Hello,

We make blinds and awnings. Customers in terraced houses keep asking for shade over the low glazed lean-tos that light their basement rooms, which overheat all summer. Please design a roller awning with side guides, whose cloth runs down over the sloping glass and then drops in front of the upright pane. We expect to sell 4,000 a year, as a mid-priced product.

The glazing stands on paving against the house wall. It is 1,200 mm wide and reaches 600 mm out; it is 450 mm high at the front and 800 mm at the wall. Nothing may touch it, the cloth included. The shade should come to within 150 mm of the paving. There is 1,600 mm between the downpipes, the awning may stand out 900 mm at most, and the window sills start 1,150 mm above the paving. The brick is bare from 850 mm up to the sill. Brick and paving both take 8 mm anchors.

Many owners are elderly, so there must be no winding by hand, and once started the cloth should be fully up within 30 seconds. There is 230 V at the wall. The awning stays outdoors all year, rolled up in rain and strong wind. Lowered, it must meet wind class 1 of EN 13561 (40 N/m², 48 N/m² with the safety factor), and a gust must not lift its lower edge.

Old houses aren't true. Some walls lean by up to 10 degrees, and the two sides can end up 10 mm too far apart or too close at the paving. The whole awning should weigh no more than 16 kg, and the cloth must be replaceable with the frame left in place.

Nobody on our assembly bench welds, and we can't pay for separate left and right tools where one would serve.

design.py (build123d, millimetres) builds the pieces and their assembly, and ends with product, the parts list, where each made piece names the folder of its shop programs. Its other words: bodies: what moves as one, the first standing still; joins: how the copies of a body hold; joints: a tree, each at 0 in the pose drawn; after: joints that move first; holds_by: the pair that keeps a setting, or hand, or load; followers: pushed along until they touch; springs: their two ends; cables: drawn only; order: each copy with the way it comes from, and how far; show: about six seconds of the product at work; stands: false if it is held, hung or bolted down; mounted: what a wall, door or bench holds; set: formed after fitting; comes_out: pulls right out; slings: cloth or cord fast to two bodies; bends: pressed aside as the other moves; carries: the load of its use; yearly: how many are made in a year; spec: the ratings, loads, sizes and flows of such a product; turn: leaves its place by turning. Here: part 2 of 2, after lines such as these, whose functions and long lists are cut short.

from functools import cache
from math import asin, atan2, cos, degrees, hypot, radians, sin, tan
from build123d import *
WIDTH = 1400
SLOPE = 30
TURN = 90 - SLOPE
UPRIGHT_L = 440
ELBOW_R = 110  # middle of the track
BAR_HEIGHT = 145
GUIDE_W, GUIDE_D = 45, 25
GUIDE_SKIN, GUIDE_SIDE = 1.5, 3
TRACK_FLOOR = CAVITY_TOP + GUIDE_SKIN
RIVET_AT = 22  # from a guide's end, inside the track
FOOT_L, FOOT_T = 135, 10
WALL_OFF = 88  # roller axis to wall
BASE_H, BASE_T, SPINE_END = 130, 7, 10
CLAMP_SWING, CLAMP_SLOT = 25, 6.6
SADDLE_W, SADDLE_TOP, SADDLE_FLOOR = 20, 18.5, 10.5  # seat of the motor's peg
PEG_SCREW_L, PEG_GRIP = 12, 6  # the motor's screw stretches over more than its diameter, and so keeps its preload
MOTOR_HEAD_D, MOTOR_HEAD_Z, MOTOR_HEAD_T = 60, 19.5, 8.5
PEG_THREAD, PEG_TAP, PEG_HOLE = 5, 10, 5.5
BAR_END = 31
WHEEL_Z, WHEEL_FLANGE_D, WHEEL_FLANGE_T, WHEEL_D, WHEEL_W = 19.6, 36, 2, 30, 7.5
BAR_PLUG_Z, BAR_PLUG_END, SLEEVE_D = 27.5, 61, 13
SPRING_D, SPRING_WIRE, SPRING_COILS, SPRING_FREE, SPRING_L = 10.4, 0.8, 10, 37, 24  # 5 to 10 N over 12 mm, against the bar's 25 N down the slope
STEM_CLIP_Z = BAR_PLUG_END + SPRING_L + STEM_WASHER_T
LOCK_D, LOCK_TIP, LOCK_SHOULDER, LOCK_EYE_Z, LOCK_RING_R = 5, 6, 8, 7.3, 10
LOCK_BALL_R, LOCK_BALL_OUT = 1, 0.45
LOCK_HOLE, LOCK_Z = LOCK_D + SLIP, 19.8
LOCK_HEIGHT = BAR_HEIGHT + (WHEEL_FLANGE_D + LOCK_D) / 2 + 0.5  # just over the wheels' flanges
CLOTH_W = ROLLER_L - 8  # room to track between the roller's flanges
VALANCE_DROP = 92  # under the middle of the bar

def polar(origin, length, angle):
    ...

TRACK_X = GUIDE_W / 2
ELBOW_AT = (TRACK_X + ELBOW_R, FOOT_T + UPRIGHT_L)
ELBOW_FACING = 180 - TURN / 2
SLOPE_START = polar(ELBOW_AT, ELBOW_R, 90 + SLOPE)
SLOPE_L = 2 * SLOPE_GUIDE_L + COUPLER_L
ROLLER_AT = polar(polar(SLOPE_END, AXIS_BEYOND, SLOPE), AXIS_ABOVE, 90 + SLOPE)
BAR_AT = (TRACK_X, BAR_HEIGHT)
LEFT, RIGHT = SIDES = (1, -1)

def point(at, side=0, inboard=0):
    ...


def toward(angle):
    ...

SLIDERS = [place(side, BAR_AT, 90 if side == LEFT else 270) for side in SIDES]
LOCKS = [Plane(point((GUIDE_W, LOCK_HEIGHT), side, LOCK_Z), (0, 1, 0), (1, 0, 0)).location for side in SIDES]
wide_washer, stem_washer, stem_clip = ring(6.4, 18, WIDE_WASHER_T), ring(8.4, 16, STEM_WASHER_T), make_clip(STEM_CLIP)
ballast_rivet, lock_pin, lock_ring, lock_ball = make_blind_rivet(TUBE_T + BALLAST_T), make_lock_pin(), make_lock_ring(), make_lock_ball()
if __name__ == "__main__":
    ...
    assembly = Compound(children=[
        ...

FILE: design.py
        *[at * Pos(0, 0, STEM_CLIP_Z) * stem_clip for at in SLIDERS],  # Stem clip
        *[at * lock_pin for at in LOCKS],  # Lock pin
        *[at * lock_ring for at in LOCKS],  # Lock ring
        *[at * lock_ball for at in LOCKS],  # Lock ball
    ])


# ---------- Product ----------

def copies(name, *numbers):
    return [f"{name}-{n}" for n in numbers]


def made(material, finish, **more):
    return {"material": material, "finish": finish, **more}


WHITE, NYLON, LILAC = "white paint", "white plastic", "#d9cce8"

MOTOR = "tubular motor 45 mm, 230 V 50 Hz 90 W, 6 Nm, 17 rpm, IP44, with brake, electronic limits, obstacle detection and 150 C thermal cut-out"
LOCK = {"bought": "detent pin 5 x 45 with ring and tether, stainless", "material": "stainless steel 304", "finish": "stainless steel"}
MADE = {
    **{name: made("aluminium A380", WHITE) for name in ("Bracket", "Left connector", "Right connector", "Coupler", "Elbow", "Foot")},
    **{name: made("aluminium 6063-T6", WHITE) for name in ("Sloping guide", "Upright guide", "Cross tube", "Front bar", "Track stop")},
    **{name: made("PA6-GF30", NYLON) for name in ("Idle cap", "Motor crown", "Drive wheel")},
    **{name: made("PA6", NYLON) for name in ("Tube plug", "Bar plug")},  # these and the glass-filled ones in UV-stabilised grades
    **{name: made("fabric", f"{LILAC} fabric") for name in ("Cloth", "Valance")},  # solution-dyed acrylic, 300 g/m2; the cut seals its edges, and it hangs freely and needs no forming
    **{name: made("PVC", f"{LILAC} plastic") for name in ("Roller cord", "Hem cord")},  # a pliable grade that can be sewn
    "Roller tube": made("galvanised steel DX51D", "zinc steel"),
    "Ballast": made("mild steel S235", "zinc steel"),
    "Pivot pin": made("free-cutting steel 11SMnPb30", "zinc steel"),
    "Slider wheel": made("acetal (POM)", "black plastic"),
    "Slider stem": made("stainless steel 304", "stainless steel"),
    "Slider spring": made("stainless steel 304", "stainless steel"),
}
DOWN_SLOPE, BELOW, ABOVE, FRONT, BACK = toward(180 + SLOPE), (0, 0, -1), (0, 0, 1), (-1, 0, 0), (1, 0, 0)
FROM_LEFT, FROM_RIGHT = (0, LEFT, 0), (0, RIGHT, 0)


def put(names, way, travel):
    return {"put": names, "from": way, "travel": travel}


def slider_steps(n, side):
    inboard = (0, -side, 0)
    return [{"group": f"slider {n}", "steps": [
        {"put": [f"Slider stem-{n}"]},
        *[put([f"{name}-{n}"], inboard, 80) for name in ("Slider wheel", "Bar plug", "Slider spring", "Stem washer")],
        put([f"Stem clip-{n}"], FRONT, 20)]},
        put([f"@slider {n}"], (0, side, 0), 80), put(copies("Rivet", 19 + 2 * n, 20 + 2 * n), BACK, 15)]


def side_steps(n, side, connector):
    inboard = (0, -side, 0)
    return {"group": f"side {n}", "steps": [
        {"put": [f"Bracket-{n}"]}, put([connector], inboard, 60),
        *[put(copies(name, 2 * n - 1, 2 * n), inboard, 30) for name in ("Wide washer", "Clamp screw")],
        *[put([name], DOWN_SLOPE, 60) for name in (f"Sloping guide-{2 * n}", f"Coupler-{n}", f"Sloping guide-{2 * n - 1}", f"Elbow-{n}")],
        put(copies("Rivet", *range(4 * n - 3, 4 * n + 1)), inboard, 30)]}


def closing_steps(n, side):
    inboard = (0, -side, 0)
    return [put([f"Upright guide-{n}"], BELOW, UPRIGHT_L + 10), put([f"Foot-{n}"], BELOW, 60), put(copies("Rivet", 7 + 2 * n, 8 + 2 * n), inboard, 30),
            put([f"Track stop-{n}"], toward(SLOPE - 90), 50), put([f"Stop screw-{n}"], inboard, 20), put([f"Lock {part}-{n}" for part in ("pin", "ring", "ball")], BACK, LOCK_PULL)]


def tube_steps(n, facing):
    across, plugs = toward(facing + 180), [(2 * n - 1, LEFT), (2 * n, RIGHT)]
    return [{"group": f"tube {n}", "steps": [
        {"put": [f"Cross tube-{n}"]},
        *[put([f"Tube plug-{k}"], (0, side, 0), 40) for k, side in plugs],
        put(copies("Rivet", 9 + 4 * n, 11 + 4 * n), across, 15), put(copies("Rivet", 10 + 4 * n, 12 + 4 * n), toward(facing), 15)]},
        put([f"@tube {n}"], across, 60), *[put(copies("Flange screw", 2 * k - 1, 2 * k), (0, side, 0), 20) for k, side in plugs]]


HANDS = [(1, LEFT, "left"), (2, RIGHT, "right")]
BRAKE = ["Motor-1", "Motor shaft-1"]
RISE = ELBOW_AT[1] - BAR_HEIGHT
CLIMB = SLOPE_L - WHEEL_FLANGE_D / 2
LOCK_PULL = GUIDE_W + LOCK_TIP + 4
UNLOCKED = {f"{hand} lock": GUIDE_W + LOCK_TIP - GUIDE_SIDE for _, _, hand in HANDS}  # clear of the tracks
WIND = 48e-6 * CLOTH_W * (RISE + SLOPE_L + ELBOW_R)  # newtons at 48 N/m2

product = {
    "name": "Roller awning with lateral guides",
    "yearly": 4000,
    "pieces": {
        **{name: {"folder": name.lower().replace(" ", "_"), **piece} for name, piece in MADE.items()},
        "Motor": {"bought": MOTOR, "material": "steel", "finish": "light grey paint", "grams": 1600,
                  "threads": [{"male": False, "d": PEG_THREAD, "pitch": 0.8, "from": (0, 0, SADDLE_FLOOR), "to": (0, 0, SADDLE_FLOOR + PEG_TAP)}]},
        "Motor shaft": {"bought": MOTOR, "material": "steel", "finish": "steel", "grams": 90},
        "Rivet": {"bought": "blind rivet 4 x 8, dome, aluminium, grip 3 to 5", "material": "aluminium AlMg3.5", "finish": "aluminium", "grams": 0.7, "set": True},
        "Ballast rivet": {"bought": "blind rivet 4 x 10, dome, aluminium, grip 5 to 6.5", "material": "aluminium AlMg3.5", "finish": "aluminium", "grams": 0.8, "set": True},
        "Lock pin": {**LOCK, "grams": 9},
        "Lock ring": {**LOCK, "grams": 0.9},
        "Lock ball": {**LOCK, "grams": 0.03},
        "Motor screw": {"bought": f"ISO4762 M{PEG_THREAD}x{PEG_SCREW_L}", "finish": "stainless steel"},  # A2, with a locking patch
        "Stop screw": {"bought": "ISO7045 M4x16", "finish": "stainless steel"},
        "Clamp screw": {"bought": "ISO4017 M6x16", "finish": "stainless steel"},  # A2, with a locking patch
        "Wide washer": {"bought": "large or penny washer ISO7093 M6, 18 x 1.6, stainless steel", "material": "stainless steel", "finish": "stainless steel", "grams": 2.8},
        "Flange screw": {"bought": "ISO7045 M4x10", "finish": "stainless steel"},  # A2, with a locking patch
        "Stem washer": {"bought": "ISO7089 M8", "finish": "stainless steel"},
        "Stem clip": {"bought": "DIN6799 7", "finish": "stainless steel"},
        "Clip": {"bought": "DIN6799 12", "finish": "stainless steel"},
    },
    "bodies": {
        "frame": ["Foot-1"],
        **{f"{hand} bracket": [f"Bracket-{n}", *copies("Wide washer", 2 * n - 1, 2 * n), *copies("Clamp screw", 2 * n - 1, 2 * n)] for n, _, hand in HANDS},
        "roller": ["Roller tube-1", "Idle cap-1", "Motor crown-1", "Drive wheel-1", "Motor shaft-1", "Clip-2", "Roller cord-1"],
        "cloth": ["Cloth-1"],
        "bar": ["Front bar-1", "Valance-1", *copies("Hem cord", 1, 2), *copies("Rivet", 21, 22, 23, 24), *copies("Bar plug", 1, 2), *copies("Slider spring", 1, 2),
                "Ballast-1", *copies("Ballast rivet", 1, 2)],
        **{f"{hand} stem": [f"Slider stem-{n}", f"Stem washer-{n}", f"Stem clip-{n}"] for n, _, hand in HANDS},
        **{f"{hand} wheel": [f"Slider wheel-{n}"] for n, _, hand in HANDS},
        **{f"{hand} lock": [f"Lock pin-{n}", f"Lock ring-{n}"] for n, _, hand in HANDS},
        **{f"{hand} ball": [f"Lock ball-{n}"] for n, _, hand in HANDS},
    },
    "joins": [["Cloth-1", "Roller cord-1", "sew"], ["Cloth-1", "Hem cord-1", "sew"], ["Valance-1", "Hem cord-2", "sew"],
              *[[rivet, f"Bar plug-{n}", "stake"] for n in (1, 2) for rivet in copies("Rivet", 19 + 2 * n, 20 + 2 * n)],  # blind rivets, set behind the inner piece
              *[[rivet, "Ballast-1", "stake"] for rivet in copies("Ballast rivet", 1, 2)]],
    "joints": [
        # the elbows fix the slope; the slots let each bracket lie flat on a wall or soffit that leans, and its other two threads turn it to a ceiling
        *[{"name": f"{hand} tilt", "type": "hinge", "on": "frame", "moves": f"{hand} bracket", "at": point(ROLLER_AT, side), "axis": FROM_RIGHT,
           "range": [-CLAMP_SWING, CLAMP_SWING], "holds_by": [f"Bracket-{n}", f"{hand.title()} connector-1"]} for n, side, hand in HANDS],
        # the pins keep wind from lifting the lowered bar, and a little back-winding then tightens the cloth; they are drawn before it is raised
        *[{"name": f"{hand} lock", "type": "slide", "on": "frame", "moves": f"{hand} lock", "at": point((GUIDE_W, LOCK_HEIGHT), side, LOCK_Z), "axis": BACK,
           "range": [0, LOCK_PULL], "comes_out": True, "holds_by": [f"Lock ball-{n}", f"Upright guide-{n}"]} for n, side, hand in HANDS],
        *[{"name": f"{hand} ball", "type": "slide", "on": f"{hand} lock", "moves": f"{hand} ball", "at": point((-LOCK_BALL_R, LOCK_HEIGHT), side, LOCK_Z), "axis": FROM_RIGHT,
           "range": [0, LOCK_BALL_OUT]} for _, side, hand in HANDS],
        {"name": "roller", "type": "hinge", "on": "frame", "moves": "roller", "at": point(ROLLER_AT), "axis": FROM_RIGHT, "holds_by": BRAKE},
        # the bar has one run along the track, here split into upright (run.slide), elbow (run.turn) and slope (climb)
        # its weight of 49 N lowers it and keeps the cloth taut; the brake holds it through the cloth
        {"name": "climb", "type": "slide", "on": "frame", "moves": "cloth", "at": point(SLOPE_START), "axis": toward(SLOPE),
         "range": [0, CLIMB], "after": {**UNLOCKED, "run.slide": RISE, "run.turn": TURN}, "holds_by": BRAKE},
        {"name": "run", "type": "turn-slide", "on": "cloth", "moves": "bar", "at": point((ELBOW_AT[0], BAR_HEIGHT)), "axis": ABOVE, "about": FROM_LEFT,
         "range": {"slide": [FOOT_T + VALANCE_DROP - BAR_HEIGHT, RISE + 10.5], "turn": [0, TURN]}, "after": {**UNLOCKED, "run.slide": RISE}, "holds_by": BRAKE},
        *[{"name": f"{hand} give", "type": "slide", "on": "bar", "moves": f"{hand} stem", "at": point(BAR_AT, side, BAR_END), "axis": (0, side, 0),
           "range": [0, WHEEL_Z - TRACK_FLOOR]} for _, side, hand in HANDS],
        *[{"name": f"{hand} wheel", "type": "hinge", "on": f"{hand} stem", "moves": f"{hand} wheel", "at": point(BAR_AT, side, GUIDE_D), "axis": FROM_LEFT}
          for _, side, hand in HANDS],
    ],
    "springs": [{"copy": f"Slider spring-{n}", "from": ["bar", point(BAR_AT, side, BAR_PLUG_END)], "to": [f"{hand} stem", point(BAR_AT, side, BAR_PLUG_END + SPRING_L)]}
                for n, side, hand in HANDS],

    "followers": [{"joint": f"{hand} ball", "between": [f"Lock ball-{n}", f"Upright guide-{n}"], "toward": -1} for n, _, hand in HANDS],
    "bends": [["Cloth-1", name] for name in copies("Cross tube", 1, 2)],
    "slings": [["Cloth-1", "roller", "bar"]],
    "order": [
        side_steps(1, LEFT, "Left connector-1"), side_steps(2, RIGHT, "Right connector-1"), {"put": ["@side 1"]}, put(["@side 2"], FROM_RIGHT, 80),
        *tube_steps(1, ELBOW_FACING), *tube_steps(2, 90 + SLOPE),
        {"group": "blind", "steps": [
            {"put": ["Roller tube-1"]},
            {"group": "cloth", "steps": [{"put": ["Cloth-1"]}, put(["Roller cord-1"], FROM_RIGHT, WIDTH), put(["Hem cord-1"], BELOW, 30)]},
            {"group": "valance", "steps": [{"put": ["Valance-1"]}, put(["Hem cord-2"], FRONT, 10)]},
            # the cloth goes into the roller's groove flat, and is wound on afterwards
            *[put([name], FROM_RIGHT, WIDTH) for name in ("@cloth", "Front bar-1", "@valance", "Ballast-1")], put(copies("Ballast rivet", 1, 2), BACK, 15),
            *slider_steps(1, LEFT), *slider_steps(2, RIGHT),
            {"group": "motor", "steps": [
                {"put": ["Motor-1", "Motor shaft-1"]}, put(["Motor crown-1"], FROM_RIGHT, 600), put(["Drive wheel-1"], FROM_RIGHT, 40), put(["Clip-2"], ABOVE, 30)]},
            put(["@motor"], FROM_LEFT, 600), put(["Idle cap-1"], FROM_RIGHT, 40)]},
        # the roller drops between the clamped connectors, and lifts out again once motor screw and pivot pin are drawn
        {"put": ["@blind"], "path": [(0, 0, 50), (-900, 0, 0)]},
        put(["Motor screw-1"], FROM_LEFT, 40), put(["Pivot pin-1"], FROM_RIGHT, 70), put(["Clip-1"], ABOVE, 50),
        # on site the whole frame is anchored first and the bar, with the cloth wound up, enters at the top of the tracks; here the uprights go over its wheels
        *closing_steps(1, LEFT), *closing_steps(2, RIGHT),
    ],
    # the motor's moulded-in lead (earth, neutral, up, down) hangs in a drip loop and enters the wall
    # fuse, residual-current breaker and hold-to-run switch are the building's, and IP44 wants eaves above
    "cables": [{"d": 6, "finish": "white rubber", "through": [
        ["frame", point(polar(ROLLER_AT, reach, angle), LEFT, inboard), toward(heading)]
        for reach, angle, inboard, heading in ((MOTOR_HEAD_D / 2, -30, MOTOR_HEAD_Z + 3.5, -30), (60, -30, SPINE_END + 5, 0), (WALL_OFF + 3, -14, SPINE_END + 5, 30))]},
        # each pin's tether ends under the foot's rivet
        *[{"d": 1.5, "finish": "white plastic", "through": [
            [f"{hand} lock", point((GUIDE_W + LOCK_EYE_Z, LOCK_HEIGHT - 2 * LOCK_RING_R), side, LOCK_Z), BELOW],
            ["frame", point((GUIDE_W, FOOT_T + RIVET_AT), side, GUIDE_D + 1.5), FRONT],
            ["frame", point((TRACK_X + 4, FOOT_T + RIVET_AT), side, TRACK_FLOOR + 1), FRONT]]} for _, side, hand in HANDS]],
    "show": [
        {"move": UNLOCKED, "seconds": 0.6},
        {"move": {"run.slide": RISE, "roller": 35}, "seconds": 1.5, "steady": True},
        {"move": {"run.turn": TURN, "roller": -20}, "seconds": 0.7, "steady": True},
        {"move": {"climb": CLIMB}, "seconds": 3.4, "steady": True}],
    "carries": [{"on": copies("Cross tube", 1, 2), "newtons": WIND}],  # the wind presses on the cloth, which passes it to tubes, bar and roller
    "spec": {"volts": 230, "watts": 90, "ip": 44, "size": [None, WIDTH + 20, None], "loads": [{"on": "Front bar-1", "newtons": WIND, "way": FRONT}]},
    "stands": False,
    "mounted": ["Bracket-1", "Bracket-2", "Foot-1", "Foot-2"],
}
